**Hand-over note: visit to a cell-biology core lab**

The lab runs drug screens in 96-well plates. It reads a plate in one machine, then carries it to a microscope, and the cells cool and drift on the way. They want one bench instrument: a microplate reader with an automated microscope built in. Other labs ask for the same. Plan for 600 a year. This is a premium product, bought on results.

**What it must do**
- Take standard plates, 127.76 x 85.48 mm, 14.35 high, wells at 9 mm pitch. They are set down from above by hand or robot gripper, with up to 3 N.
- Read absorbance, fluorescence and luminescence in every well, at any wavelength from 300 to 900 nm in 1 nm steps, with a band of 20 nm or less. Dim samples matter most to them.
- Image any spot of any well from below, in brightfield and at least three fluorescence colours. Well floors lie 2 to 4.5 mm above the plate's foot.
- Take their 4x, 10x and 20x objectives (RMS thread, 45 mm parfocal), at least five at once, and a C-mount camera.
- Hold a plate at up to 55 °C.

**Where it stands**
- Bench space is 480 wide, 600 deep with its plugs, and 500 high. Doors and plate may reach beyond this in use.
- At most 35 kg, so that two people can lift it.
- An outside 24 V supply of 250 W.
- Bright room light, and wiping with 70% ethanol.

**People**
- Users change objectives and colours themselves, with a hex key at most.
- Any lid lifts with under 10 N and stays where it is left.
- Opening it during a run must be safe. A moving plate stops against a finger below 60 N.
- IEC 61010-1 applies.
- Some will later add reagents during a run, through two tubes of up to 6 mm. Leave a way in.

# The design

## What the brief turns into

The 96 well centres span 99 x 63 mm. With wells of 6.9 mm, imaging any spot means moving 106 x 70 mm under the microscope. The plate must also come right out of the body to be loaded from above.

Three load cases matter:
- **Loading.** 3 N on the plate's front edge, 185 mm ahead of the carrier's cross guide, gives 0.56 N m. The guide block's screws stand 20 mm apart in that direction: 0.56 / 0.020 = 28 N, or 14 N on each of two. The carrier's own two screws stand only 5 mm from the edge it tips about: 3 x 169 / 5 = 101 N, or 51 N on each.
- **A finger in the way.** The drives must stall below 60 N. I aim for about 45 N, with the motors at a third of their current.
- **Heat.** The chamber has about 0.41 m² of skin. At 7 W/m²K and 33 K above the room it loses 0.41 x 7 x 33 = 95 W.

## Microscope below, reader above, one plate between

| Choice | Taken | Alternative, and why it loses |
|---|---|---|
| What moves | The plate, on two axes | Moving the microscope: it is 223 mm long from objective to camera, so it needs 322 mm of clear depth. The reader heads must follow it, and the plate still has to come out. |
| Stations | Three optical axes within 63 mm of depth | A reading station one plate length behind the microscope: travel grows from 336 to 401 mm and the body from 508 to 573, which leaves 27 mm for plugs. |
| Objective changer | A flat turret, 112 across | A row of six at 25 mm pitch sweeps 273 mm and needs an opening that long in the stage deck. |
| Wavelength | Gratings and a filter path | Filters alone cannot give 1 nm steps. Gratings alone lose light twice over, just where samples are dim. |

The plate leaves short side first, so the chamber's slot is only 120 x 43 mm for a carrier 114 wide.

The chassis is a stack. A base plate carries the microscope. Four posts hold the stage deck 114 mm above it. Four walls, 66 high, enclose the warm chamber and carry the optics deck.

## Bringing every well to three axes

Two ball guides and a screw of 8 mm lead move the plate 336 mm in and out. A third guide and a 4 mm lead move it 95 mm across. The farthest well edge needs 94.3 of those 95 mm. The long screw's free end runs through an acetal steady, which catches it if it whips.

The nest is 128.4 x 86.2 mm, which leaves 0.64 and 0.72 mm of play. A sprung lever with a slanted nose takes that up by pushing the plate into one corner. A fixed pin opens the lever as the carrier comes out.

## Objectives under a warm floor

The turret is flat, so all six objectives rise together, and the heated floor needs six 25 mm holes. The turret sinks 10 mm before it turns. A sprung ball then draws it into one of six seats.

The 20x objective is 36 mm long. In focus its tip stands 2.5 mm below the carrier, and 1 mm below it at the top of the focus travel. Focus runs 1.5 mm up and 10 mm down on a screw of 1 mm lead: 1 / (200 x 16) = 0.31 µm a microstep.

Each colour is a filter cube on its own LED cube. Four of these and an autofocus laser stand on one slider at 29 mm pitch. The slider pulls out by hand through a side door.

## Two ways to choose a colour

Each monochromator has two 1200-line gratings in series, with arms of about 52 mm and slits of 1 mm. The band is at most 833 / 52 = 16 nm. A 50:1 gearhead makes a full motor step about 0.8 nm. An order-sorting filter rides on the first grating's holder.

For dim samples, a keyed filter block sits straight above the well, between flash lamp and photomultiplier. For luminescence the lamp stays dark.

## Room light out, hands safe

The carrier pushes open a sprung flap, which needs no motor. When shut, its liner lies on the slot's frame. Foam seals the gap between frame and chamber, the flap's hinge and the side door's foot. A lip 4 mm high overlaps the seam between the shells.

Magnetic switches on both doors and the flap cut the cubes' LEDs and laser and stop the flash lamps. The side door's switch also stops the drives behind it.

The top door has two torque hinges of 0.45 N m. At the grip, 224 mm from the hinge, they need 0.9 / 0.224 = 4 N, plus about 1 N for the weight.

## Materials and processes at 600 a year

| Pieces | Material | Process | What it asks of the shape |
|---|---|---|---|
| Shells, doors, flap | PC-ABS V0 | Injection moulding | Walls of 3 to 4 mm, draft, slides for the side openings |
| Base plate, decks, front wall, heated plates | Aluminium 6061-T6 | Laser cutting, then drilling and tapping where needed | Flat outlines |
| Carrier, cubes, tray, optical housings | Aluminium 6061-T6 | Milling, black anodised | Round inside corners, few set-ups |
| Side and back walls, focus bracket | Aluminium 6061-T6 | Sawn bar or angle | Stock sections |
| Posts, turret, lens barrels | Aluminium 6061-T6 | Turning | Reliefs behind outside threads |
| Motor and flap brackets, rear panel | Galvanised steel DX51D | Laser cutting, bending where needed | Inner bend radius of one thickness |
| Pusher, screw steady, port plugs | Acetal | Milling, sawing, turning | – |
| Light seals | Foam | Cut from sheet; the hinge cup is pressed | Squeezed when fitted |

Moulds are dear at this volume, but the shells need bosses, a lip and curved faces in one piece. Formed sheet would need all of those added.

**Bought:** guides, motors with screws, nuts, optics, lamps, detectors, camera, heater foils, fan, switches, hinges and fasteners.

## Order of assembly

1. Build the microscope and control board on the base plate, then lower them into the lower shell.
2. Fit the feet and the side door.
3. Build the stage with its chamber walls and set it on the posts.
4. Fit flap and carrier from the front.
5. Add the optics deck, then the rear panel from outside.
6. Lower the upper shell on with its door, and plug the ports.

## Check against the brief

| Target | Verdict |
|---|---|
| 480 x 600 x 500 mm | Met: 419 x 508 x 440, with 92 mm left behind the body for plugs. The rear sockets lie in a recess. |
| 35 kg | To be tested; estimate 27 kg |
| 24 V, 250 W | Met on ratings: heaters 120, motors 33, lamps, fan and electronics about 18; 171 W, which leaves 79 W for the control board's own use. The camera is fed over USB. |
| Plate size | Met: 0.64 and 0.72 mm play. Out for loading, the plate clears the front panel by only about 2 mm, so a gripper must take it by its long sides. Question for the lab: can theirs? |
| 3 N when loading | 14 N and 51 N a screw are small beside the 2.3 kN at which an M3 of A2-70 yields; the carrier's sag is to be tested |
| Read every well in three modes | Travel met: all heads reach every well centre; the farthest needs 333 of 336 mm in and 91 of 95 mm across. Sensitivity to be tested. |
| 300 to 900 nm, 1 nm steps, 20 nm band | Geometry met: to 1100 nm, 0.8 nm, 16 nm. Light yield to be tested. |
| Image any spot, three colours and brightfield | Met: full wells, though the farthest edge lies only 0.7 mm short of the cross guide's stop; four colours |
| Floors 2 to 4.5 mm high | Met: needs 1.5 mm down and 1 mm up |
| Five objectives, C-mount | Six places and the C-mount: met. Their own objectives: partly missed, since one longer than 37 mm would meet the carrier. Question for the lab: how long are theirs, and would they buy long-working-distance ones for any over 37 mm? |
| 55 °C | To be tested: 120 W against about 95 W lost |
| Room light, ethanol | To be tested |
| Changing objectives and colours | Met: objectives by hand, cubes with a hex key |
| Lid under 10 N, stays put | Top door met by calculation: about 5 N. The side door does not stay part-way; it drops fully open. Torque hinges must replace its two plain pivots before release; their strength, and the room for them beside the base plate, have to be worked out. |
| Finger below 60 N | Not shown. The in-and-out drive is rated 350 N, so a third of its current may still push with about 117 N. The current for 45 N has to be worked out before release, then tested. |
| Safe when opened, IEC 61010-1 | To be tested |
| Way in for two tubes | Partly missed: the cover has two plugged 8 mm ports, but optics deck and chamber roof have no holes for tubes yet. Before release, both need two 8 mm holes, plugged until used, where every well can pass beneath. That place has to be worked out, since the ports stand too far left, and the ceiling's heater foil must leave it free. The model still has the side door's plain pivots and lacks these tube holes. |
| Premium cost | Not costed |

**Still open.** A spill can fall through the floor's holes onto an objective and the parts below; a guard to catch it must be designed. Only long-working-distance objectives fit, and the lab's answer on that isn't in yet.

**Trade-offs I accept.** The reader heads focus at one height, 4.5 mm above a floor that lies 3.5 mm up. The slits are fixed, and there is no phase contrast.

design.py (build123d, millimetres) builds the pieces and their assembly, and ends with product, the parts list, where each made piece names the folder of its shop programs. Its other words: bodies: what moves as one, the first standing still; joins: how the copies of a body hold; joints: a tree, each at 0 in the pose drawn; after: joints that move first; holds_by: the pair that keeps a setting, or hand, or load; loose: taken away before the rest moves; stops: copies that meet at the end of a range; couples: gears, screws, belts and cables; followers: pushed along until they touch; springs: their two ends; cables: drawn only; order: each copy with the way it comes from, and how far; show: about six seconds of the product at work; comes_out: pulls right out; prop: only held or worked on; yearly: how many are made in a year; spec: the ratings, loads, sizes and flows of such a product. Part 1 of 4:

FILE: design.py
import math
from functools import cache

from build123d import *


CUT, KEEP = Mode.SUBTRACT, Mode.INTERSECT
ON_FLOOR = (Align.CENTER, Align.CENTER, Align.MIN)
CLEAR = {2.5: 2.9, 2.9: 3.4, 3: 3.4, 4: 4.5, 6: 6.6}  # clearance holes
PITCH = {2.5: 0.45, 3: 0.5, 4: 0.7, 6: 1, 16: 1, 22: 1, 20.32: 0.706, 25.4: 0.794}

# ---------------------------------------------------------------- covers
WALL, TUB_WALL, SKIN, GAP, DRAFT = 4, 3.5, 3, 0.7, 1  # hood, tub, doors, joint round a door, degrees
BOTTOM, SEAM, TOP = 22, 240, 440
SINK, EDGE_R, PANEL_X = 5, 9, 176  # the panel lies sunk between two rounded rims
ROOF, LIP, LIP_SET = TOP - SINK, 4, 2
# Outlines from the seam outward: (x or y, z, radius of the blend)
HOOD_SIDE = [(209.5, SEAM, 0), (208, 330, 600), (198, TOP + 10, 0)]
HOOD_FRONT = [(-254, SEAM, 0), (-252.5, 325, 500), (-216, TOP, 44)]
HOOD_BACK = [(254, SEAM, 0), (252, 325, 500), (230, TOP, 30)]
TUB_SIDE = [(209.5, SEAM, 0), (207.5, 140, 150), (191, 75, 150), (185.5, BOTTOM - 10, 0)]
TUB_FRONT = [(-254, SEAM, 0), (-251, 165, 300), (-215, 72, 150), (-210, BOTTOM, 0)]
TUB_BACK = [(254, SEAM, 0), (250, 170, 300), (213, 75, 150), (204, BOTTOM, 0)]
TUB_PANEL = [(-254 + SINK, SEAM, 0), (-248, 160, 260), (-217, 80, 0), (-217, 0, 0)]
PANEL_BOTTOM, PANEL_R = 104, 80
DOOR_X, DOOR_W, DOOR_BOTTOM, DOOR_BACK = 36, 159, 282, -30
DOOR_AXIS, DOOR_OPEN = (DOOR_BACK - 10, ROOF - 9), 96  # y, z; degrees
DOOR_LUGS, HINGE_HOLES = (57, 69), [(21, -11), (21, 11)]
GRIP_Z, GRIP, DOOR_PULL = 312, (132, 28, 7), 20  # the door leaves its mould 20 degrees above level
PORT_AT, PORT_PITCH, PORT_D, PORT_SINK = (-80, -144), 28, 8, 2  # tubing ports of the optional injectors, plugged
PLUG = (17, 6, 10, 3)  # across flange and knob; length of stem and knob
PLUG_RING = (5.5, 1.5, -2)  # O-ring on its stem: bore, cord, height
WELL_Z, WELL_FLOOR = ROOF - 7, 3.5  # wells for the hood's screws
WELLS = {(-145, 184): (44, 14), (145, 184): (44, 14), PORT_AT: (9, 9)}
SLOT_X, FLAP_W, FLAP_Z, SILL = 29, 145, (132, 226), 128
FRAME_Y, SLOT_W, SLOT_Z, SLOT_STEP = -236, 118, (166, 213), (12, 196)
SCALLOPS, HINGE_TOP = [(SLOT_X + x, 183) for x in (-53.5, 53.5)], 152.5  # dishes beside the slot; top of the window for the flap's hinge
LINER_T, LINER_Z = 1, (154, 225)
FLAP_AXIS, FLAP_LUGS, FLAP_RIBS = (-229, 141), 82, 100
FLAP_OPEN, FLAP_MOST = 63, 86  # degrees: under the carrier; pressed down onto the sill
BUTTON_AT, BUTTON_D, BUTTON_HOLE, TROUGH_Y = (152, 210), 24, 22.3, -246.8
TROUGH_WALL = 2.5
ROCKER_AT, ROCKER_Y = (125, 59), -209
SIDE_Y, SIDE_W, SIDE_TOP, LEDGE_X = -50, 170, 176, -192.5
SIDE_AXIS, SIDE_OPEN, TONGUE_W = (-176, 34), 90, 100  # x, z; degrees
KERB = [(-155.5, 29.7), (-171, 43)]  # round the slot that the side door's edge swings in: x and top, under and beside the base plate
LATCH_AT, DOOR_MAGNET_AT, CATCH_AT = (-70, 156), (-10, 149), (-55, 156)  # y, z
NOTCH_Y, NOTCH_TOP = (-127, -79), 164  # the side opening is higher in front of the objectives
BAY_W, BAY_Z, BAY_Y = 212, (44, 128), 205.5  # window behind the rear panel
PANEL_HOLES = [(x, z) for x in (-112, 112) for z in (52, 120)]
PAD, PAD_Z, BASE_Z, FOOT_SEATS = (60, 46), 10, 30, (6.5, 17)
PAD_FEET = [(x, y) for y in (-182, 172) for x in (-128, 128)]
INNER_FEET = [(-62, -168), (62, -168)]


def box(x, y, z, mode=Mode.ADD):
    """A block from three spans."""
    with Locations((x[0], y[0], z[0])):
        Box(x[1] - x[0], y[1] - y[0], z[1] - z[0], align=Align.MIN, mode=mode)


def rod(d, z0, z1, mode=Mode.ADD):
    with Locations((0, 0, z0)):
        Cylinder(d / 2, z1 - z0, align=ON_FLOOR, mode=mode)


def holes(d, points, face, depth):
    """Holes at points of a plane, from the plane inward."""
    with Locations(face), Locations(*points):
        rod(d, -depth, 0, CUT)


def about(middle, size):
    return middle - size / 2, middle + size / 2


def level(z):
    return Plane.XY.offset(z)


def facing(way, at):
    """The plane through a point that looks along a way; its x is level."""
    x_dir = (1, 0, 0) if way[2] else Vector(0, 0, 1).cross(Vector(way))
    return Plane(at, x_dir, way)


UP, DOWN, LEFT, RIGHT, FRONT, BACK = (0, 0, 1), (0, 0, -1), (-1, 0, 0), (1, 0, 0), (0, -1, 0), (0, 1, 0)


def drafted(plane, w, h, r, length, draft=DRAFT):
    """A rounded rectangle on a plane that widens by the draft along the plane's normal."""
    grow = length * math.tan(math.radians(draft))
    with BuildPart() as prism:
        for rise, more in ((0, 0), (length, grow)):
            with BuildSketch(plane.offset(rise)):
                if w == h == 2 * r:
                    Circle(r + more)
                elif h == 2 * r:
                    SlotOverall(w + 2 * more, h + 2 * more)
                else:
                    RectangleRounded(w + 2 * more, h + 2 * more, r + more)
        loft(ruled=True)
    return prism.part


def outline(left, right, inset=0):
    """Two outlines joined into a face that runs on past the seam."""
    def longer(rows):
        (u0, z0, _), (u1, z1, _) = rows[:2]
        return [(u0 + (u0 - u1) / 4, z0 + (z0 - z1) / 4, 0), *rows[1:]]
    corners = (longer(left) + longer(right)[::-1])[::1 if left[1][1] < SEAM else -1]
    points, blends = [Vector(c[:2]) for c in corners], []
    for k, (_, _, r) in enumerate(corners):
        before, after = (points[k] - points[k - 1]).normalized(), (points[(k + 1) % len(points)] - points[k]).normalized()
        inward = Vector(UP).cross(before + after) / (1 + before.dot(after))
        blends.append((points[k] + inward * inset, r and r - inset * math.copysign(1, before.cross(after).Z)))
    with BuildSketch() as face:
        Polygon(*[at for at, _ in blends], align=None)
        for at, r in blends:
            if r:
                fillet(face.vertices().sort_by_distance(at)[0], r)
    return face.sketch


@cache
def flanks(hood, inset=0):
    """All that lies between the two side walls."""
    side = HOOD_SIDE if hood else TUB_SIDE
    with BuildPart() as part:
        with BuildSketch(Plane.XZ):
            add(outline([(-x, z, r) for x, z, r in side], side, inset))
        extrude(amount=300, both=True)
    return part.part


def panel_outline(hood, inset):
    front = HOOD_FRONT if hood else TUB_PANEL
    return outline(front, [(300, SEAM, 0), (300, front[-1][1], 0)], inset + SINK * hood)


@cache
def panel(hood, inset=0):
    """All that lies behind the sunk panel."""
    with BuildPart() as part:
        with BuildSketch(Plane.YZ):
            add(panel_outline(hood, inset))
        extrude(amount=250, both=True)
    return part.part


@cache
def crown(hood, inset):
    """The panel, rising by a bevel into the rims."""
    with BuildPart() as part:
        for at, rise in ((-250, 7), (-PANEL_X - 5, 7), (-PANEL_X, 0), (PANEL_X, 0), (PANEL_X + 5, 7), (250, 7)):
            with BuildSketch(Plane.YZ.offset(at)):
                add(panel_outline(hood, inset - rise))
        loft(ruled=True)
        if not hood:  # keeps the wall even behind the panel's round corners
            with BuildSketch(level(SILL + 50)):
                Polygon((-184, -246), (-130, -227), (130, -227), (184, -246), (184, -200), (-184, -200), align=None)
            extrude(amount=-SILL, taper=0.6)
    return part.part


@cache
def body(hood, inset=0):
    """The hood's or the tub's shape, so far inside its outer face."""
    with BuildPart() as part:
        with BuildSketch(Plane.YZ):
            add(outline(*((HOOD_FRONT, HOOD_BACK) if hood else (TUB_FRONT, TUB_BACK)), inset))
        extrude(amount=250, both=True)
        add(flanks(hood, inset), mode=KEEP)
        fillet([e for e in part.edges() if abs(e.center().X) > PANEL_X and (abs((e @ 0).Z - (e @ 1).Z) > 5 and abs((e @ 0).Y - (e @ 1).Y) < 100 or e.center().Z > ROOF)], EDGE_R - inset)
        if hood or inset:
            add(crown(hood, inset), mode=KEEP)
    return part.part


@cache
def door_outline(grow, back=DOOR_BACK):
    """The top door's outline, drawn through the hood; it widens toward the roof."""
    low, spread = DOOR_BOTTOM - grow, 2.5
    with BuildPart() as part:
        with BuildSketch(facing(FRONT, (DOOR_X, back, 0))) as s:
            half = DOOR_W / 2 + grow
            Polygon((-half, low), (half, low), (half + spread, TOP), (-half - spread, TOP), align=None)
            fillet(s.vertices().group_by(Axis.Y)[0], 14 + grow)
        extrude(amount=250)
    return part.part


@cache
def hood_forms():
    """The upper shell's outside, the room in it, and the openings that meet that room."""
    ledge_end = DOOR_BACK - 28
    with BuildPart() as outside:
        add(body(True))
        add(door_outline(0, ledge_end) - panel(True, SKIN + 0.5), mode=CUT)
        add(drafted(facing(UP, (*PORT_AT, ROOF - PORT_SINK)), PORT_PITCH + 26, 26, 13, 3, 30), mode=CUT)
        for at, (length, width) in WELLS.items():
            add(drafted(facing(UP, (*at, WELL_Z)), length, width, width / 2, 10, 5), mode=CUT)
    with BuildPart() as room:
        add(body(True, WALL))
        add(door_outline(WALL, ledge_end - 1) - panel(True, 2 * SKIN + 0.5), mode=CUT)
        add(drafted(facing(UP, (*PORT_AT, ROOF - PORT_SINK - WALL)), PORT_PITCH + 29, 29, 14.5, 3, 30), mode=CUT)
        for at, (length, width) in WELLS.items():
            add(drafted(facing(UP, (*at, WELL_Z - WELL_FLOOR)), length + 6, width + 6, width / 2 + 3, 10, 5), mode=CUT)
        for hinge in HINGES:  # bosses for the hinges
            for x, y in HINGE_HOLES:
                foot = (hinge * Pos(x, y, -4)).position
                add(drafted(facing(UP, foot), 7, 7, 3.5, 10), mode=CUT)
                add(drafted(facing(DOWN, foot + (0, 0, 9)), 2.3, 2.3, 1.15, 10, 0.5))
        y, z = DOOR_BACK, ROOF - WALL
        with BuildSketch(Plane.YZ.offset(DOOR_X)):  # relief for the door's tail
            Polygon((y - 1, z - 1), (y + 4, z - 1), (y - 1, z + 4), align=None)
        extrude(amount=DOOR_W / 2 + 3, both=True)
        add(body(True, LIP_SET - 0.4) & Pos(0, 0, SEAM - 10) * Solid.make_cylinder(400, LIP + 10.5, Plane.XY))
    with BuildPart() as openings:
        add(door_outline(-8, ledge_end + 1))
        add(door_outline(0) - door_outline(1, ledge_end - 2))
        for d, points in ((CLEAR[4], WELLS), (PORT_D, PORTS)):
            with Locations(*points):
                rod(d, WELL_Z - 6, TOP)
    return outside.part, room.part, openings.part


def make_upper_shell():
    outside, room, openings = hood_forms()
    with BuildPart() as part:
        add(outside)
        split(bisect_by=level(SEAM + 0.5))  # a fine joint shows at the seam
        add([room, openings], mode=CUT)
    return part.part


def lug(eye, door, r, width, web, bore):
    """An eye on a plane across a hinge line. Its web runs to the door, and thickens that way by the draft."""
    with BuildPart() as part:
        with BuildSketch(eye):
            Circle(r)
            Polygon(*web, align=None)
            Circle(bore / 2, mode=CUT)
        extrude(amount=width, both=True)
        add(drafted(facing(door, eye.origin - Vector(door) * (r + 1)), width, 120, 0.5, 120, 0.6), mode=KEEP)
    return part.part


def make_top_door():
    """Built about its hinge line."""
    y, z = DOOR_AXIS
    w, h, deep = GRIP
    on_skin = Plane((DOOR_X, -245, GRIP_Z), (1, 0, 0), (0, -1, math.tan(math.radians(7.5))))
    with BuildPart() as part:
        add(panel(True))
        add(panel(True, SKIN), mode=CUT)
        add(door_outline(-GAP, DOOR_BACK - 1), mode=KEEP)
        add(drafted(on_skin.offset(-deep - SKIN), w, h, h / 2, deep + 1, 15))
        dish = drafted(on_skin.offset(-deep), w - 4, h - 4, h / 2 - 2, 2 * deep, 15)
        add(dish.fillet(4, dish.faces().sort_by(Axis.Y)[-1].edges()), mode=CUT)
        fillet(part.edges(Select.NEW), 2.5)
        for x in (*DOOR_LUGS, *[-x for x in DOOR_LUGS]):  # two lugs for each hinge's knurled shaft
            add(lug(facing(RIGHT, (DOOR_X + x, y, z)), tuple(Vector(FRONT).rotate(Axis.X, -DOOR_PULL)), 5, 3.5, [(-1, -4.5), (4.5, 0), (4.5, 8), (-110, 8), (-40, -3)], 4))
    return part.part.translate((-DOOR_X, -y, -z), transform=True)


def pad(way, top, w, r, draft=0.6):
    """The wall behind a recess. It hangs from the middle of its top edge down to the floor, and looks along a way."""
    with BuildPart() as part:
        with BuildSketch(Plane(facing(way, top).location * Rot(X=-draft))) as face:
            Trapezoid(w + 2 * top[2] * math.tan(math.radians(draft)), top[2], 90 - draft, align=(Align.CENTER, Align.MAX))
            fillet(face.vertices().group_by(Axis.Y)[-1], r)
        extrude(amount=-60)
        fillet(part.faces().sort_by(Axis(top, way))[-1].edges().sort_by(Axis.Z)[1:], 3)
    return part.part


@cache
def tub_forms():
    """The lower shell's outside, the room in it, and what is formed from front, left, back and below."""
    with BuildPart() as outside:
        add(body(False))
        rise = 200
        add(drafted(facing(FRONT, (0, -229, PANEL_BOTTOM + 17 + rise)), 2 * PANEL_X - 28, 2 * rise, PANEL_R - 17, 30, 35) - panel(False), mode=CUT)
        for at in PAD_FEET:
            add(drafted(facing(UP, (*at, PAD_Z)), PAD[0] - 2, PAD[1] - 2, 6, BOTTOM - PAD_Z + 1, 5))
        add(drafted(facing(UP, (0, 0, PAD_Z)), 5, 5, 2.5, BOTTOM - PAD_Z + 1, 2))  # stub of the sprue
    with BuildPart() as room:
        add(body(False, TUB_WALL))
        for at in PAD_FEET:
            add(drafted(facing(UP, (*at, PAD_Z + TUB_WALL)), PAD[0] - 10, PAD[1] - 10, 2, BOTTOM - PAD_Z + 1, 5))
        for at in PAD_FEET + INNER_FEET:  # bosses under the base plate
            add(drafted(facing(DOWN, (*at, BASE_Z)), 11, 11, 5.5, BASE_Z - PAD_Z), mode=CUT)
        for x, top in KERB:
            add(drafted(facing(DOWN, (x - 20, SIDE_Y, top)), 40, SIDE_W + 3, 2, top - BOTTOM), mode=CUT)
        add(pad(BACK, (SLOT_X, FRAME_Y + TUB_WALL, FLAP_Z[1] + TUB_WALL), FLAP_W + 2 * TUB_WALL, 8), mode=CUT)
        add(pad(RIGHT, (LEDGE_X + SKIN, SIDE_Y, SIDE_TOP + TUB_WALL), SIDE_W + 2 * SKIN, 15), mode=CUT)
        add(pad(FRONT, (0, BAY_Y - 3.8, BAY_Z[1] + 11.5), BAY_W + 30, 6.5), mode=CUT)
        add(pad(BACK, (BUTTON_AT[0] - 20, TROUGH_Y + TROUGH_WALL - 0.2, BUTTON_AT[1] + 17), 74, 8), mode=CUT)
        add(pad(BACK, (ROCKER_AT[0], ROCKER_Y + 2, ROCKER_AT[1] + 15), 43, 7), mode=CUT)
    with BuildPart() as front:
        low, high = SILL, FLAP_Z[1]
        add(drafted(facing(FRONT, (SLOT_X, FRAME_Y, (low + high) / 2)), FLAP_W, high - low, 4, 80))
        add(drafted(facing(FRONT, (SLOT_X, FRAME_Y + 12, (low + HINGE_TOP + 0.5) / 2)), FLAP_W - 1, HINGE_TOP - low - 0.5, 3, 14))
        add(drafted(facing(FRONT, (SLOT_X - SLOT_STEP[0] / 2, FRAME_Y + 6, sum(SLOT_Z) / 2)), SLOT_W - SLOT_STEP[0], SLOT_Z[1] - SLOT_Z[0], 1, 8))
        add(drafted(facing(FRONT, (SLOT_X + SLOT_W / 2 - 10, FRAME_Y + 6, (SLOT_Z[0] + SLOT_STEP[1]) / 2)), 20, SLOT_STEP[1] - SLOT_Z[0], 1, 8))
        for x, z in SCALLOPS:
            add(drafted(facing(FRONT, (x, FRAME_Y + 1, z)), 18, 18, 9, 2, 45))
        x, z = BUTTON_AT
        add(drafted(facing(FRONT, (x - 30, TROUGH_Y, z)), 60 + BUTTON_D + 1, BUTTON_D + 1, BUTTON_D / 2 + 0.5, 80, 0.5))
        add(drafted(facing(FRONT, (x, -240, z)), BUTTON_HOLE, BUTTON_HOLE, BUTTON_HOLE / 2, 8, 0.5))
        x, z = ROCKER_AT
        add(drafted(facing(FRONT, (x, ROCKER_Y, z - 2)), 36, 27, 4, 110, 2))
        add(drafted(facing(FRONT, (x, ROCKER_Y + 4, z)), 22, 14, 0.3, 6, 0.5))
    with BuildPart() as left:
        add(drafted(facing(LEFT, (LEDGE_X, SIDE_Y, SIDE_TOP / 2)), SIDE_W, SIDE_TOP, 12, 80))
        add(drafted(facing(LEFT, (-158, SIDE_Y, 53)), SIDE_W - 2, 102, 3, 36))
        add(drafted(facing(LEFT, (LEDGE_X + 6, SIDE_Y, 110)), SIDE_W - 16, 56, 6, 8))
        add(drafted(facing(LEFT, (LEDGE_X + 6, sum(NOTCH_Y) / 2, NOTCH_TOP - 20)), NOTCH_Y[1] - NOTCH_Y[0], 40, 6, 8))
        with Locations(facing(LEFT, (LEDGE_X + 6, *LATCH_AT))):
            rod(6, 0, 8)
    with BuildPart() as back:
        add(drafted(facing(BACK, (0, BAY_Y, 78)), BAY_W + 24, 116, 3, 110))
        add(drafted(facing(BACK, (0, BAY_Y - 7, sum(BAY_Z) / 2)), BAY_W, BAY_Z[1] - BAY_Z[0], 4, 8))
        for x, z in PANEL_HOLES:  # seats of the inserts
            add(drafted(facing(BACK, (x, BAY_Y - 6, z)), 3.9, 3.9, 1.95, 7, 0.5))
    with BuildPart() as below:
        for at in PAD_FEET + INNER_FEET:
            add(drafted(facing(DOWN, (*at, BASE_Z + 1)), CLEAR[4], CLEAR[4], CLEAR[4] / 2, BASE_Z - 5, 0.6))
    return outside.part, room.part, front.part, left.part, back.part, below.part


def make_lower_shell():
    outside, *hollows = tub_forms()
    with BuildPart() as part:
        add(outside)
        split(bisect_by=level(SEAM), keep=Keep.BOTTOM)
        add(body(False, LIP_SET) & Solid.make_cylinder(400, LIP + 1, level(SEAM - 1)))  # light-tight lip
        for hollow in hollows:
            add(hollow, mode=CUT)
    return part.part


def make_flap():
    """Built shut, about its hinge line."""
    y, z = FLAP_AXIS
    w, (low, high), rim = FLAP_W - 2 * GAP, (FLAP_Z[0], FLAP_Z[1] - GAP), 2.4
    with BuildPart() as part:
        add(drafted(facing(BACK, (SLOT_X, FRAME_Y - 16, (low + high) / 2)), w, high - low, 3.5, 22, -DRAFT))
        add(panel(False), mode=KEEP)
        with BuildPart(mode=CUT):  # hollow, but for a rim and two ribs that carry the liner
            add(panel(False, SKIN))
            add(drafted(facing(FRONT, (SLOT_X, FRAME_Y - LINER_T, high - 100)), w + 4, 204, 3, 16), mode=CUT)
            for x0, x1 in ((-w / 2 + rim, -FLAP_RIBS / 2 - 1), (-FLAP_RIBS / 2 + 1, FLAP_RIBS / 2 - 1), (FLAP_RIBS / 2 + 1, w / 2 - rim)):
                add(drafted(facing(FRONT, (SLOT_X + (x0 + x1) / 2, FRAME_Y + 1, high - rim - 50)), x1 - x0, 100, 1.5, 16, -DRAFT) & panel(False, SKIN))
        for side in (-1, 1):  # lugs
            add(lug(facing(RIGHT, (SLOT_X + side * FLAP_LUGS / 2, y, z)), FRONT, 4, 3.3, [(0, -4), (0, 4), (-10.5, 6), (-7.5, -5)], 2.97))
    return part.part.translate((-SLOT_X, -y, -z), transform=True)


def make_flap_liner():
    """Black."""
    return slab(about(0, FLAP_W - 2), (0, LINER_Z[1] - LINER_Z[0]), LINER_T)


def make_side_door():
    """Built shut, about its hinge line."""
    x, z = SIDE_AXIS
    low, high, floor = BOTTOM + 1, SIDE_TOP - GAP, LEDGE_X - SKIN
    with BuildPart() as part:
        add(drafted(facing(RIGHT, (-212, SIDE_Y, (low + high) / 2)), SIDE_W - 2 * GAP, high - low, 11, 32, -DRAFT))
        add(flanks(False), mode=KEEP)
        bulge = drafted(facing(RIGHT, (-205, SIDE_Y + 24, 92)), 92, 88, 8, 22, 10)  # stays upright where the shell draws in
        add(bulge - flanks(False, 1))
        with BuildPart(mode=CUT):
            add(flanks(False, SKIN))
            add(drafted(facing(RIGHT, (-205 + SKIN, SIDE_Y + 24, 92)), 87, 83, 5.5, 22, 10))
            add(drafted(facing(LEFT, (LEDGE_X, SIDE_Y, LATCH_AT[1] - 1)), 124, 28, 14, 16, 8), mode=CUT)
            add(drafted(facing(LEFT, (x - 4, SIDE_Y, low + 1)), TONGUE_W, 3, 0.5, 8), mode=CUT)  # heel: the open stop
            with BuildPart(mode=CUT):  # a field of ribs
                add(drafted(facing(LEFT, (-183, SIDE_Y - 52, 90)), 44, 86, 3, 25))
                add(flanks(False, SKIN + 5), mode=CUT)
                for place in GridLocations(14, 14, 3, 6).local_locations:
                    add(drafted(facing(LEFT, (-182, SIDE_Y - 52 + place.position.X, 90 + place.position.Y)), 12.4, 12.4, 1, 26, -DRAFT), mode=CUT)
        add(drafted(facing(LEFT, (floor, SIDE_Y, LATCH_AT[1] - 1)), 119, 23, 11.5, 16, 8), mode=CUT)  # finger recess
        holes(4, [(0, 0)], facing(LEFT, (floor, *LATCH_AT)), SKIN)  # tapped: it keeps the undone thumb screw
        holes(6.2, [DOOR_MAGNET_AT, CATCH_AT], facing(RIGHT, (LEDGE_X, 0, 0)), 2)  # magnets of the door switch and the catch
        for side in (-1, 1):
            add(lug(facing(FRONT, (x, SIDE_Y + side * (TONGUE_W / 2 + 2.25), z)), LEFT, 4.5, 3.3, [(0, -4.5), (0, 4.5), (-10, 4.8), (-9, -6)], 4.2))
    return part.part.translate((-x, -SIDE_Y, -z), transform=True)


PORTS = [(PORT_AT[0] + side * PORT_PITCH / 2, PORT_AT[1]) for side in (-1, 1)]
HINGES = [Pos(DOOR_X, *DOOR_AXIS) * Rot(Z=turn) * Pos(DOOR_LUGS[1] + 3.5) for turn in (0, 180)]


# ---------------------------------------------------------------- chassis and drives
BASE_T, DECK_Z, DECK_T, OPTICS_Z, OPTICS_T = 8, 152, 8, 226, 6
BASE_TOP, DECK_TOP, OPTICS_TOP = BASE_Z + BASE_T, DECK_Z + DECK_T, OPTICS_Z + OPTICS_T
BASE, DECK, OPTICS = Pos(Z=BASE_Z), Pos(Z=DECK_Z), Pos(Z=OPTICS_Z)
POSTS = [(-162, -178), (162, -125), (-162, 160), (162, 160)]  # the first stands clear of the side door
WALL_X, WALL_Y, WALL_T = 176, 196, 8  # middles of the chamber's walls
FRONT_Y, FRONT_T, GASKET_T, CHAMBER_SLOT = -228.5, 6, 5, (120, 43)
FRONT_WALL = facing(FRONT, (0, FRONT_Y + FRONT_T, DECK_TOP)).location
GASKET, CHAMBER_SLOT_AT = FRONT_WALL * Pos(Z=FRONT_T), (SLOT_X, sum(SLOT_Z) / 2 - DECK_TOP)
CUP, CUP_SIZE, CUP_WALL = Pos(SLOT_X, -215, SILL - 5.5), (156, 34, DECK_Z - SILL + 5.5), 6
DECK_BACK, TAB_X = WALL_Y + 7, LEDGE_X + SKIN + 0.7  # the thumb screw clamps door and shell onto a tab of the deck
SIDE_WALLS, BACK_WALL = [Pos(x, 0, DECK_TOP) for x in (-WALL_X, WALL_X)], Pos(0, WALL_Y, DECK_TOP)
WALL_HOLES = [(x, y) for x in (-WALL_X, WALL_X) for y in (-170, 130)] + [(-100, WALL_Y), (100, WALL_Y)]
STAGE_LOOM, FLOOR_LOOM, ROOF_LOOM, LOOM_D = (-160, 172), (-15, 172), (40, 150), 18  # two in the back wall (x, z), so that nothing drips on the board; x, y
HEAT_T, HEAT_GAP, HEAT_X = 3, 7, (-115, 85)
HEAT_HOLES = [(x, y) for x in (HEAT_X[0] + 7, HEAT_X[1] - 7) for y in (-190, 122)]
FOIL_X, FOIL_Y, FOIL_T = (-112, 82), [(-183, -10), (-6, 115)], 0.5  # the front foils lie over and under the plate as it is read
FLOOR, CEILING = Pos(Z=DECK_TOP + HEAT_GAP), Pos(Z=OPTICS_Z - HEAT_GAP - HEAT_T)
LARGE, SMALL = (42, 38, 31, 3, 4.5), (28, 32, 23, 2.5, 3.5)  # NEMA 17 and 11: flange, length, screw square, thread, its depth
PILOT, ENCODER_L, GEARHEAD_L = 22, 12, 30
DOWEL_TIGHT, DOWEL_SLIP = 2.97, 3.02
NUTS = {8: (10.2, 22, 3.5, 8, 3), 5: (8, 20, 3, 7, 2.5)}  # by lead screw: body, flange, its height, screw radius, thread
NUT_PLAY = 0.4  # a nut finds its screw's line before it is tightened
GUIDE_H, BLOCK_L, BLOCK_THREAD, RAIL_PITCH = 13, 35, 3.5, 25  # miniature guide, size 12
BLOCK_HOLES = [(x, y) for x in (-7.5, 7.5) for y in (-10, 10)]
Y_TRAVEL, X_TRAVEL, SLIDER_TRAVEL, FOCUS_TRAVEL = (0, 336), (-95, 0), (-237, 58), (-10, 1.5)
Y_LEAD, X_LEAD, SLIDER_LEAD, FOCUS_LEAD = 8, 4, 8, 1
LEAD_SCREWS = {"Y": (8, 390), "X": (5, 150), "Slider": (8, 325), "Focus": (5, 60)}  # diameter, length
RAILS = {  # travel, ends and screws, from the block's place
    "Y": (Y_TRAVEL, (-25, 361), (33, 133, 233, 333)), "X": (X_TRAVEL, (-120, 35), (-97, -47, 28)),
    "Slider": (SLIDER_TRAVEL, (-262, 83), (-237, -137, -37, 63)), "Focus": (FOCUS_TRAVEL, (-45, 41), (-39.5, 35.5))}
BRACKET_T = 2
BRACKETS = {"X": (SMALL, 19, 18), "Slider": (LARGE, 35, 22)}  # motor, height of its axis, foot
LINK_T, LINK_H, LINK_HOLES = 10, 14, (32, 60)  # the bar between a nut and what it drives

# stage
CARRIER_W, CARRIER_Y, CARRIER_T, LEDGE_T = 114, (-72, 105), 10, 3
NEST, PLATE = (86.2, 128.4), (85.48, 127.76, 14.35)  # SBS nest and plate
GANTRY_Z, GANTRY_T = DECK_TOP + GUIDE_H, 6
GANTRY_TOP = GANTRY_Z + GANTRY_T
GANTRY, CARRIER = Pos(0, -178, GANTRY_Z), Pos(SLOT_X, -315, GANTRY_Z)
Y_GUIDES = [Pos(x, -193, DECK_TOP) * Rot(Z=90) for x in (-135, 105)]
X_GUIDE = Pos(SLOT_X, -194, GANTRY_TOP)
ARM, ARM_W, ARM_FOOT, ARM_LEG, ARM_NUT = X_GUIDE * Pos(Z=GUIDE_H), 28, 60, -21, (30, 6)
ARM_DOWELS = [(-14, ARM_LEG), (14, ARM_LEG)]
Y_SCREW = (152, GANTRY_TOP + LINK_H)  # x, z
Y_LINK = Plane((Y_SCREW[0], -160, Y_SCREW[1]), LEFT, BACK).location
Y_NUT, Y_MOTOR = Y_LINK * Rot(X=180), facing(FRONT, (Y_SCREW[0], WALL_Y + WALL_T / 2, Y_SCREW[1])).location
STEADY = Pos(Y_SCREW[0], -183, DECK_TOP)
X_NUT = ARM * facing(RIGHT, (ARM_W / 2, *ARM_NUT)).location
X_BRACKET = Pos(-100, X_NUT.position.Y, GANTRY_TOP)
X_MOTOR = X_BRACKET * facing(RIGHT, (0, 0, BRACKETS["X"][1])).location
PIVOT, PUSHER_T, PUSHER_SWING = (48, 83), 7.8, 2.4  # degrees from open to the plate
PUSHER, CAM_PIN = CARRIER * Pos(*PIVOT, CARRIER_T), (CARRIER * Pos(-53, 97)).position
PUSHER_NOSE, NOSE_BEVEL = [(-93.6, -20), (-85.5, -11.9)], 3
CARRIER_LOCKS = [(-48, 4), (48, 4)]  # x, z of the threads for a shipping angle
PUSH_SPRING, PUSH_SPRING_L = CARRIER * facing(BACK, (0, 84, 14)).location, 14
MICROPLATE = CARRIER * Pos((NEST[0] - PLATE[0]) / 2, (PLATE[1] - NEST[1]) / 2, LEDGE_T)  # in the datum corner
FLAP = Pos(SLOT_X, *FLAP_AXIS) * Rot(X=FLAP_OPEN)
LINER = FLAP * facing(FRONT, (0, FRAME_Y - FLAP_AXIS[0], LINER_Z[0] - FLAP_AXIS[1])).location
FLAP_BRACKET, FLAP_BRACKET_W, FLAP_BRACKET_T, FLAP_PIN_L = Pos(SLOT_X, FLAP_AXIS[0] + 10, DECK_Z), 78, 3, 86
FLAP_BRACKET_HOLES = [(-24, 4), (24, 4)]  # the key reaches them through the holes in the carrier arm's foot
FLAP_BRACKET_LINE = [(side * FLAP_BRACKET_W / 2, z) for side, z in ((-1, -15), (-1, 0), (1, 0), (1, -15))]
COIL_R, COIL_WIRE, COIL_PITCH, COIL_TURNS = 2.5, 1, 1.1, 16
COIL_TIPS = [(20, 7.52), (4.5, -7.37)]  # under the bracket, on the flap's lower lip: y, z from the hinge line

# microscope
SCOPE, BEAM_Z, CUBE_Y = (-30, -95), 107, -50  # the objective in use; the level beam through the cubes
CUBE, CUBE_PITCH, BEAM_D, FILTER = (28, 40, 32), 29, 16, (18, 3.5)
CUBE_HOLES, CUBE_NOTCH = [(-11.5, -16.5), (11.5, -16.5)], 4
CUBE_REBATE, CUBE_MOUTH = (4.4, 5.5), 1  # the screws run open down the front corners
SLIDER_GUIDE, TRAY_T = Pos(87, CUBE_Y, BASE_TOP), 8
TRAY = SLIDER_GUIDE * Pos(Z=GUIDE_H)
CUBES = [Pos(SCOPE[0] + k * CUBE_PITCH, CUBE_Y, BEAM_Z) for k in range(-2, 3)]  # four colours, then the autofocus laser
LED_CUBES, LED_DEEP = [cube * Pos(Z=-CUBE[2]) for cube in CUBES], 24
TRAY_HALF, TRAY_END = CUBE[1] / 2 + 3, CUBES[0].position.X - TRAY.position.X - CUBE[0] / 2 - 3.2
TRAY_BACK = facing(BACK, (0, CUBE_Y + TRAY_HALF, TRAY.position.Z + TRAY_T / 2)).location
CUBE_BOARD, CUBE_BOARD_SIZE = TRAY_BACK * Pos(36, 0, 3), (140, 18, 1.6)
CUBE_SOCKETS, CUBE_LOOM, CUBE_BOARD_HOLES = [(62 - k * CUBE_PITCH, 0) for k in range(5)], (-39.5, 0), [(47.5, 0), (-10.5, 0), (-64.5, 0)]
SLIDER_LINK = TRAY * Plane((-22, 46, TRAY_T + LINK_H), FRONT, LEFT).location
SLIDER_NUT = SLIDER_LINK * Pos(Z=LINK_T)
SLIDER_BRACKET = Pos(141, SLIDER_NUT.position.Y, BASE_TOP) * Rot(Z=180)
SLIDER_MOTOR = SLIDER_BRACKET * facing(RIGHT, (0, 0, BRACKETS["Slider"][1])).location
PILLAR, PILLAR_W, MIRROR_T, MIRROR_L, MIRROR_LIP = Pos(*SCOPE, BASE_TOP), 26, 3, 30, 1.5
PILLAR_H = BEAM_Z - BASE_TOP - MIRROR_T * math.sqrt(2)
MIRROR = PILLAR * Pos(Z=PILLAR_H) * Rot(X=-45)
TUBE, TUBE_D, TUBE_L = facing(BACK, (SCOPE[0], -26, BEAM_Z)).location, 32, 112
TUBE_MOUNT, MOUNT_H = Pos(SCOPE[0], 28, BASE_TOP), BEAM_Z - BASE_TOP + TUBE_D / 2 + 6
TUBE_SEAT = TUBE_MOUNT.position.Y + 7.5 - TUBE.position.Y  # the shoulder lies on the mount
TURRET_R, TURRET_D, TURRET_T, HUB = 40, 112, 6, (23, 10.5)
BEARING, DETENT_R, DETENT_SEAT, DETENT_BALL = (20, 32, 7), 53, 2.4, 3.5
HAND_WAY = ((-122, -30), (-140, -72))  # the deck is open toward the side door, for changing objectives
TURRET = Pos(SCOPE[0], SCOPE[1] - TURRET_R, GANTRY_Z + LEDGE_T + 3.5 - 45)  # 45 from the shoulder to the well's floor
NOSEPIECES = [Rot(Z=60 * k) * Pos(0, TURRET_R) for k in range(6)]
STATIONS = [tuple((TURRET * place).position)[:2] for place in NOSEPIECES]
OBJECTIVES = {"4x": 27, "10x": 33, "20x": 36}  # length above the shoulder; on this flat turret, 37 at most clears the carrier
COLUMN, COLUMN_SIZE = Pos(61, -155, BASE_TOP), (12, 70, 102)
COLUMN_X = COLUMN.position.X - COLUMN_SIZE[0] / 2
FOCUS_GUIDE = Plane((COLUMN_X, TURRET.position.Y, 97), UP, LEFT).location
ANGLE, LIFT_LEG, LIFT = (100, 34, 10), 6, Pos(COLUMN_X - GUIDE_H, -150, TURRET.position.Z - TURRET_T - HUB[1])
TURRET_MOTOR = Pos(TURRET.position.X, TURRET.position.Y, LIFT.position.Z - ANGLE[2])
TURRET_BEARING, DETENT = TURRET * Pos(Z=-TURRET_T - HUB[1] - BEARING[2]), TURRET_MOTOR * Pos(DETENT_R)
DETENT_RISE = DETENT_BALL / 2 - math.sqrt(DETENT_BALL ** 2 - DETENT_SEAT ** 2) / 2  # how deep the ball lies in a seat
FOCUS_BRACKET, SHELF = Pos(COLUMN_X, -172, 71), (52, 30, 7)
FOCUS_MOTOR = FOCUS_BRACKET * Pos(-35, 0, -SHELF[2])
FOCUS_NUT = Pos(FOCUS_MOTOR.position.X, FOCUS_MOTOR.position.Y, LIFT.position.Z)
SENSORS = [Pos(-156, -193, DECK_TOP) * Rot(Z=90), Pos(57, -182.5, GANTRY_TOP), Pos(145, -71, BASE_TOP), Plane((COLUMN_X, -156, 110.5), UP, LEFT).location]
DOWELS = [place * Pos(*at) for place, points in ((PILLAR, [(0, -9), (0, 9)]), (TUBE_MOUNT, [(-8, 0), (8, 0)]), (COLUMN, [(0, -28), (0, 16)])) for at in points]

# shipping: one angle ties the carrier's front to the deck, the other the tray's end to the base; they are stowed inside the side door
SHIP_LINE, SHIP_FOOT, SHIP_HEIGHT = [(18, 0), (0, 0), (0, 24)], 12, 17
SHIP_ANGLES = [Pos(x, -116, BASE_TOP) for x in (-160, -136)]
DECK_LOCK, BASE_LOCK = (SLOT_X + CARRIER_LOCKS[1][0], -214), (-159, CUBE_Y + 16)

FILTER_HEAD, MONO_HEAD, PORT_THREAD, BARREL_THREAD = (-8, -60), (SCOPE[0], -32), 16, 22  # M16 x 1, M22 x 1
HEADS = [SCOPE, FILTER_HEAD, MONO_HEAD]
HEAD_FOCUS, COLLECTOR_D = 35, 12  # the heads focus 4.5 above the well's floor
KEY, KEY_PLAY, BLOCK_LEAD_IN = 3, 1.5, 1.5  # a step in one corner of the channel lets the filter block in one way only
HOUSING, HOUSING_W, HOUSING_Y, CHANNEL_Z = Pos(*FILTER_HEAD, OPTICS_TOP), 48, (-18, 14), (62, 102.4)
LID, LID_T = HOUSING * Pos(Z=CHANNEL_Z[1]), 6
BLOCK_Z = CHANNEL_Z[0] + CUBE[1] / 2
FILTER_BLOCK, BLOCK_MAGNET = HOUSING * Plane((0, 0, BLOCK_Z), BACK, RIGHT).location, (13, 9)
BACK_PLATE = HOUSING * facing(BACK, (0, HOUSING_Y[1], BLOCK_Z)).location
MONOS, MONO, MONO_WALL, MONO_TOP, MONO_BEAM = [Pos(x, 62, OPTICS_TOP) for x in (-85, 85)], (144, 84, 45), 6, 5, 18
GRATING_AT, GRATING_TURN = (-47, 17), -33.5
GRATING_RANGE = (-63.8, 33.9)  # the holder's arm meets the walls beyond zero order and beyond 1100 nm
HOLDER_ARM = [(-10, -10), (10, -10), (40, -14), (40, 18), (10, 10), (-10, 10)]
HALVES = [Rot(Z=0), Rot(Z=180)]  # the second stage is the first, turned round
MONO_PORT = facing(FRONT, (GRATING_AT[0], -MONO[1] / 2, MONO_BEAM)).location
GRATING_MOTORS = [mono * half * Pos(*GRATING_AT, MONO[2]) * Rot(X=180) for mono in MONOS for half in HALVES]
HOLDERS = [mono * half * Pos(*GRATING_AT, MONO_BEAM + 19) * Rot(Z=GRATING_TURN) for mono in MONOS for half in HALVES]
SLIT_T = 0.3
SLITS = [mono * place for mono in MONOS for place in (*[half * MONO_PORT * Pos(Z=-MONO_WALL - SLIT_T) for half in HALVES], facing(RIGHT, (2, 0, MONO_BEAM)).location)]
FLASHES = [HOUSING * facing(LEFT, (-HOUSING_W / 2, 0, BLOCK_Z)).location, MONOS[0] * HALVES[1] * MONO_PORT]
PHOTOMULTIPLIERS = [LID * Pos(Z=LID_T), MONOS[1] * HALVES[1] * MONO_PORT]
COLLIMATOR, FIBRE_SOCKETS, FERRULE_D, SOCKET_L = Pos(*MONO_HEAD, OPTICS_TOP) * Rot(Z=90), [mono * MONO_PORT for mono in MONOS], 10, 10
FIBRE_ENDS = [COLLIMATOR * Pos(Z=20), *FIBRE_SOCKETS]  # plain ferrules, pushed in without turning
LAMP, PHOTODIODE = Pos(*SCOPE, OPTICS_TOP), Pos(*MONO_HEAD, DECK_Z) * Rot(X=180)
HOOD_POSTS = list(WELLS)

BOARD, BOARD_SIZE = Pos(0, 137, BASE_TOP + 8), (220, 118, 1.6)
BOARD_HOLES = [(x, y) for x in (-104, 0, 104) for y in (-53, 33)]
PANEL_T, PANEL_SIZE = 1.5, ((-117, 117), (37, 135))
PANEL = facing(FRONT, (0, BAY_Y + PANEL_T, 0)).location  # it comes off from outside, with fan and mats
FAN_AT, SOCKETS_AT, SOCKET_D = (70, 95), [(-72, 80), (-47, 80), (-22, 80)], 16  # x, z; inlet, fuse and camera
PLUGS = {  # on the board
    **{f"{name} motor": (23 * k - 92, -42) for k, name in enumerate(("X", "Grating 1", "Grating 2", "Grating 3", "Grating 4", "Turret", "Focus", "Slider", "Y"))},
    **{f"Heater {k}": (16 * k - 82, 50) for k in (1, 2, 3, 4)},
    "Flash 1": (18, 50), "Flash 2": (34, 50), "Photodiode": (48, 43), "Photomultiplier 1": (62, 43), "Photomultiplier 2": (78, 43), "Fan": (94, 43),
    **{f"Sensor {k}": (-88 + 13 * (k - 1), 2) for k in (1, 2, 3, 4)},
    **{f"Door {k}": (10 * k - 100, 15) for k in (1, 2, 3)}, "Cubes": (88, 2), "Lamp": (90, 30), "Button": (100, 17), "Supply": (-92, 48)}
FAN_HOLES = [(x, y) for x in (-25, 25) for y in (-25, 25)]
FAN = PANEL * Pos(*FAN_AT, PANEL_T)
SOCKETS = [PANEL * Pos(*at) * Rot(X=180) for at in SOCKETS_AT]
BUTTON, ROCKER = facing(FRONT, (BUTTON_AT[0], TROUGH_Y, BUTTON_AT[1])).location, facing(FRONT, (ROCKER_AT[0], ROCKER_Y, ROCKER_AT[1])).location
# In the rocker switch, a sprung plunger slides along a see-saw contact blade and tips it over its edge
ROCKER_SWING, ROCKER_PIN, ROCKER_LEDGE, SWITCH_FLOOR = 22, 2, -2, -14  # degrees; across its pivot pins; heights from the pivot
STEM_END, STEM_STEP = -10, -2  # the plunger's bore in the rocker's stem
BLADE_SIZE, BLADE_Z, BLADE_TILT, CONTACT_X = (12, 6, 0.6), -12.5, 10, 5
TOGGLE_D, TOGGLE_L, TOGGLE_NOSE, TOGGLE_SEAT = 4, 8, 1, 1.5  # plunger: across, long, its nose's radius, the spring's seat behind the nose's centre
TOGGLE_WIRE, TOGGLE_COIL, TOGGLE_TURNS, TOGGLE_FREE, TOGGLE_FITTED = 0.4, 3, 12, 16, 11  # its spring
TOGGLE_REACH = (-BLADE_Z * math.cos(math.radians(BLADE_TILT)) - BLADE_SIZE[2] - TOGGLE_NOSE) / math.cos(math.radians(ROCKER_SWING / 2 + BLADE_TILT))
ROCKER_STEM, BLADE = Rot(Y=-ROCKER_SWING / 2), Pos(Z=BLADE_Z) * Rot(Y=BLADE_TILT)
TOGGLE = ROCKER * ROCKER_STEM * Pos(Z=-TOGGLE_REACH)
TOGGLE_SPRING = TOGGLE * Pos(Z=TOGGLE_SEAT)
LATCH, LATCH_WAIST = facing(LEFT, (LEDGE_X - SKIN, *LATCH_AT)).location, 8.4  # undone, the thumb screw's thread lies free between door and deck
FLAP_SWITCH_Z = 201
DOOR_SWITCHES = [facing(way, at).location * Rot(Z=90) for way, at in (  # side door, top door, flap
    (DOWN, (TAB_X + 5, DOOR_MAGNET_AT[0], DECK_Z)), (DOWN, (-44, -172, ROOF - 2 * SKIN - 0.5)), (LEFT, (SLOT_X + CHAMBER_SLOT[0] / 2, FRONT_Y + 2, FLAP_SWITCH_Z)))]
DOOR_MAGNETS = [facing(LEFT, (LEDGE_X, *DOOR_MAGNET_AT)).location, facing(DOWN, (-33, -172, ROOF - SKIN)).location,
                LINER * Pos(CHAMBER_SLOT[0] / 2 - 3, FLAP_SWITCH_Z - LINER_Z[0], LINER_T), facing(LEFT, (LEDGE_X, *CATCH_AT)).location]
DOOR_PIVOTS = [facing(way, (SIDE_AXIS[0], SIDE_Y + way[1] * TONGUE_W / 2, SIDE_AXIS[1])).location for way in (FRONT, BACK)]
CHAIN_ENDS = [Pos(-50, 12, BASE_TOP), TRAY_BACK * Pos(-44), *[Pos(-161, y, z) * Rot(Z=-90) for y, z in ((-163, GANTRY_TOP), (10, DECK_TOP))]]  # of the two moving looms
INLET_AT, MAT_T, CHAIN_HOLE = (-36, 108), 6, (-8.5, 0)


# ---------------------------------------------------------------- screws
def on(place, points, z=0):
    return [place * Pos(x, y, z) for x, y in points]


def under(place, points, z=0):
    return [p * Rot(X=180) for p in on(place, points, z)]


def motor_holes(motor):
    return [(x * motor[2] / 2, y * motor[2] / 2) for x in (-1, 1) for y in (-1, 1)]


def nut_holes(d):
    return [(-NUTS[d][3], 0), (NUTS[d][3], 0)]


def foot_holes(axis):
    motor, _, foot = BRACKETS[axis]
    return [(foot - 6, side * (motor[0] / 2 - 4)) for side in (-1, 1)]


def rail_screws(axis, *guides):
    return [p for guide in guides for p in on(guide, [(x, 0) for x in RAILS[axis][2]], 3.5)]


def block_screws(t, *guides):
    """Through a lock washer and a piece of thickness t, 3 deep into a guide's block."""
    return CAP, 3, t + WASHER_T + 3, t + WASHER_T, [p for guide in guides for p in on(guide, BLOCK_HOLES, GUIDE_H + t + WASHER_T)]


def link_screws(link, grip):
    return [link * facing(FRONT, (x, -LINK_H - grip, LINK_T / 2)).location for x in LINK_HOLES]


CAP, DOME, GRUB, WASHER_T = "ISO4762", "ISO7380", "ISO4026", 1
ON_BLOCKS = ("Gantry", "Arm", "Tray", "Lift")

# The other screws that ride on an axis, the set screws, the pivot and the feet go in with thread lock, which is no piece
SCREWS = {  # standard, thread, length, what it clamps, places
    "Pad foot screw": (CAP, 4, 30, BASE_Z - FOOT_SEATS[0], under(Pos(), PAD_FEET, FOOT_SEATS[0])),
    "Inner foot screw": (CAP, 4, 20, BASE_Z - FOOT_SEATS[1], under(Pos(), INNER_FEET, FOOT_SEATS[1])),
    "Base post screw": (DOME, 6, 20, BASE_T, under(BASE, POSTS)),
    "Deck post screw": (DOME, 6, 20, DECK_T, on(DECK, POSTS, DECK_T)),
    "Lower wall screw": (CAP, 4, 16, DECK_T, under(DECK, WALL_HOLES)),
    "Upper wall screw": (CAP, 4, 16, OPTICS_T, on(OPTICS, WALL_HOLES, OPTICS_T)),
    "Floor screw": (DOME, 3, 16, HEAT_T + HEAT_GAP, on(FLOOR, HEAT_HOLES, HEAT_T)),
    "Ceiling screw": (DOME, 3, 16, HEAT_T + HEAT_GAP, under(CEILING, HEAT_HOLES)),
    "Y rail screw": (CAP, 3, 10, 3.5, rail_screws("Y", *Y_GUIDES)),
    "X rail screw": (CAP, 3, 8, 3.5, rail_screws("X", X_GUIDE)),
    "Slider rail screw": (CAP, 3, 10, 3.5, rail_screws("Slider", SLIDER_GUIDE)),
    "Focus rail screw": (CAP, 3, 10, 3.5, rail_screws("Focus", FOCUS_GUIDE)),
    "Gantry screw": block_screws(GANTRY_T, *Y_GUIDES),
    "Arm screw": block_screws(6, X_GUIDE),
    "Tray screw": block_screws(TRAY_T, SLIDER_GUIDE),
    "Lift screw": block_screws(LIFT_LEG, FOCUS_GUIDE),
    "Carrier screw": (CAP, 4, 22, 15, on(ARM, [(-24, ARM_LEG), (24, ARM_LEG)], 6)),
    "Y motor screw": (CAP, 3, 12, WALL_T, on(Y_MOTOR, motor_holes(LARGE), WALL_T)),
    "X motor screw": (CAP, 2.5, 5, BRACKET_T, on(X_MOTOR, motor_holes(SMALL), BRACKET_T)),
    "Slider motor screw": (CAP, 3, 6, BRACKET_T, on(SLIDER_MOTOR, motor_holes(LARGE), BRACKET_T)),
    "Focus motor screw": (CAP, 2.5, 10, SHELF[2], on(FOCUS_MOTOR, motor_holes(SMALL), SHELF[2])),
    "Turret motor screw": (CAP, 3, 14, ANGLE[2], on(TURRET_MOTOR, motor_holes(LARGE), ANGLE[2])),
    "Grating motor screw": (CAP, 2.5, 8, MONO_TOP, [p for motor in GRATING_MOTORS for p in on(motor, motor_holes(SMALL), MONO_TOP)]),
    "Y nut screw": (CAP, 3, 10, 3.5, on(Y_NUT, nut_holes(8), 3.5)),
    "X nut screw": (CAP, 2.5, 8, 3, on(X_NUT, nut_holes(5), 3)),
    "Slider nut screw": (CAP, 3, 10, 3.5, on(SLIDER_NUT, nut_holes(8), 3.5)),
    "Focus nut screw": (CAP, 2.5, 8, 3, on(FOCUS_NUT, nut_holes(5), 3)),
    "Y link screw": (CAP, 3, 12, GANTRY_T, link_screws(Y_LINK, GANTRY_T)),
    "Slider link screw": (CAP, 3, 14, TRAY_T, link_screws(SLIDER_LINK, TRAY_T)),
    "X bracket screw": (CAP, 3, 8, BRACKET_T, on(X_BRACKET, foot_holes("X"), BRACKET_T)),
    "Slider bracket screw": (CAP, 3, 8, BRACKET_T, on(SLIDER_BRACKET, foot_holes("Slider"), BRACKET_T)),
    "Focus bracket screw": (CAP, 4, 16, SHELF[2], on(FOCUS_BRACKET * facing(LEFT, (-SHELF[2], 0, -14)).location, [(-9, 0), (9, 0)])),
    "Steady screw": (CAP, 4, 20, DECK_T, under(STEADY, [(-7, 0), (7, 0)], -DECK_T)),
    "Flap bracket screw": (CAP, 3, 12, DECK_T, on(FLAP_BRACKET, FLAP_BRACKET_HOLES, DECK_T)),
    "Sensor screw": (CAP, 3, 12, 6, [sensor * Pos(3, 0, 6) for sensor in SENSORS]),
    "Cube screw": (CAP, 3, 65, 2 * CUBE[2] - CUBE_NOTCH, [p for cube in CUBES for p in on(cube, CUBE_HOLES, CUBE[2] / 2 - CUBE_NOTCH)]),
    "Pillar screw": (DOME, 4, 16, BASE_T, under(PILLAR, [(-7, 0), (7, 0)], -BASE_T)),
    "Mount screw": (DOME, 4, 16, BASE_T, under(TUBE_MOUNT, [(-16, 0), (16, 0)], -BASE_T)),
    "Column screw": (DOME, 4, 16, BASE_T, under(COLUMN, [(0, 3), (0, 29)], -BASE_T)),
    "Tube set screw": (GRUB, 4, 6, 0, [TUBE_MOUNT * Pos(Z=MOUNT_H)]),
    "Turret set screw": (GRUB, 4, 10, 0, [TURRET * facing(FRONT, (0, -12, -TURRET_T - HUB[1] / 2)).location]),
    "Grating set screw": (GRUB, 3, 8, 0, [holder * facing(FRONT, (0, -10, -4.5)).location for holder in HOLDERS]),
    "Fibre set screw": (GRUB, 3, 5, 0, [end * facing(BACK, (0, FERRULE_D / 2 + 5, SOCKET_L / 2)).location for end in FIBRE_ENDS]),
    "Housing screw": (CAP, 4, 14, OPTICS_T, under(HOUSING, [(-17, -11), (17, -11)], -OPTICS_T)),
    "Lid screw": (CAP, 3, 12, LID_T, on(LID, [(x, y) for x in (-20, 20) for y in (-12, 8)], LID_T)),
    "Back plate screw": (CAP, 3, 8, 3, on(BACK_PLATE, [(-20, -14), (20, -14)], 3)),
    "Monochromator screw": (CAP, 3, 12, OPTICS_T, [p for mono in MONOS for p in under(mono, [(x, y) for x in (-69, 69) for y in (-25, 25)], -OPTICS_T)]),
    "Hood post screw": (CAP, 4, 14, OPTICS_T, under(OPTICS, HOOD_POSTS)),
    "Hood screw": (DOME, 4, 12, WELL_FLOOR, on(Pos(), HOOD_POSTS, WELL_Z)),
    "Board screw": (CAP, 3, 16, 9.6, on(BOARD, BOARD_HOLES, BOARD_SIZE[2])),
    "Panel screw": (DOME, 3, 6, PANEL_T, under(PANEL, PANEL_HOLES)),
    "Fan screw": (DOME, 4, 22, PANEL_T + 15, under(FAN, FAN_HOLES, -PANEL_T)),
    "Hinge screw": ("TAPPING", 2.9, 9.5, 2, [p for hinge in HINGES for p in under(hinge, HINGE_HOLES, -6)]),
    "Front wall screw": (DOME, 4, 14, FRONT_T, on(FRONT_WALL, [(x, z) for x in (-WALL_X, WALL_X) for z in (12, 54)], FRONT_T)),
    "Cube board screw": (DOME, 3, 10, 3 + CUBE_BOARD_SIZE[2], on(CUBE_BOARD, CUBE_BOARD_HOLES, CUBE_BOARD_SIZE[2])),
    "Chain screw": (DOME, 3, 8, 2, [end * Pos(*CHAIN_HOLE, 2) for end in CHAIN_ENDS]),
    "Shipping screw": (CAP, 4, 8, BRACKET_T, [angle * Pos(SHIP_FOOT, 0, BRACKET_T) for angle in SHIP_ANGLES]),
    "Spare shipping screw": (CAP, 4, 8, 0, [angle * Pos(SHIP_FOOT, -15) for angle in SHIP_ANGLES]),
}


def screw_holes(place, *names, through=False):
    """In the piece that stands at place: clearance holes for these screws, and the threads that they run into."""
    for name in names:
        _, d, length, grip, places = SCREWS[name]
        with Locations(*[place.inverse() * p for p in places]):
            if grip:
                rod(CLEAR[d], -grip, 0, CUT)
            if d in PITCH:
                rod(d, -length - (8 if through else math.ceil(2 * PITCH[d])), -grip if grip else 2, CUT)


def dowel_holes(place):
    with Locations(*[place.inverse() * dowel for dowel in DOWELS]):
        rod(DOWEL_SLIP, 0, 7.5, CUT)


# ---------------------------------------------------------------- chassis
def slab(x, y, t, r=3):
    with BuildPart() as part:
        with BuildSketch(), Locations((sum(x) / 2, sum(y) / 2)):
            RectangleRounded(x[1] - x[0], y[1] - y[0], r)
        extrude(amount=t)
    return part.part


def make_base_plate():
    with BuildPart() as part:
        add(slab((-170, 178), (-196, 197), BASE_T, 8))
        add(slab((SIDE_AXIS[0] - 4, -160), about(SIDE_Y, TONGUE_W), BASE_T, 1))  # carries the side door
        screw_holes(BASE, "Pad foot screw", "Inner foot screw", "Base post screw", "Slider rail screw", "Slider bracket screw", "Sensor screw",
                    "Pillar screw", "Mount screw", "Column screw", "Board screw", "Chain screw", "Shipping screw", "Spare shipping screw", through=True)
        add(Pos(*tuple(FOCUS_MOTOR.position)[:2]) * slab((-16, 16), (-16, 16), BASE_T), mode=CUT)
        holes(DOWEL_TIGHT, [tuple(dowel.position)[:2] for dowel in DOWELS], level(BASE_T), BASE_T)
        holes(4, [BASE_LOCK], level(BASE_T), BASE_T)
        for pivot in DOOR_PIVOTS:
            holes(3, [(0, 0)], BASE.inverse() * pivot, 7)
    return part.part
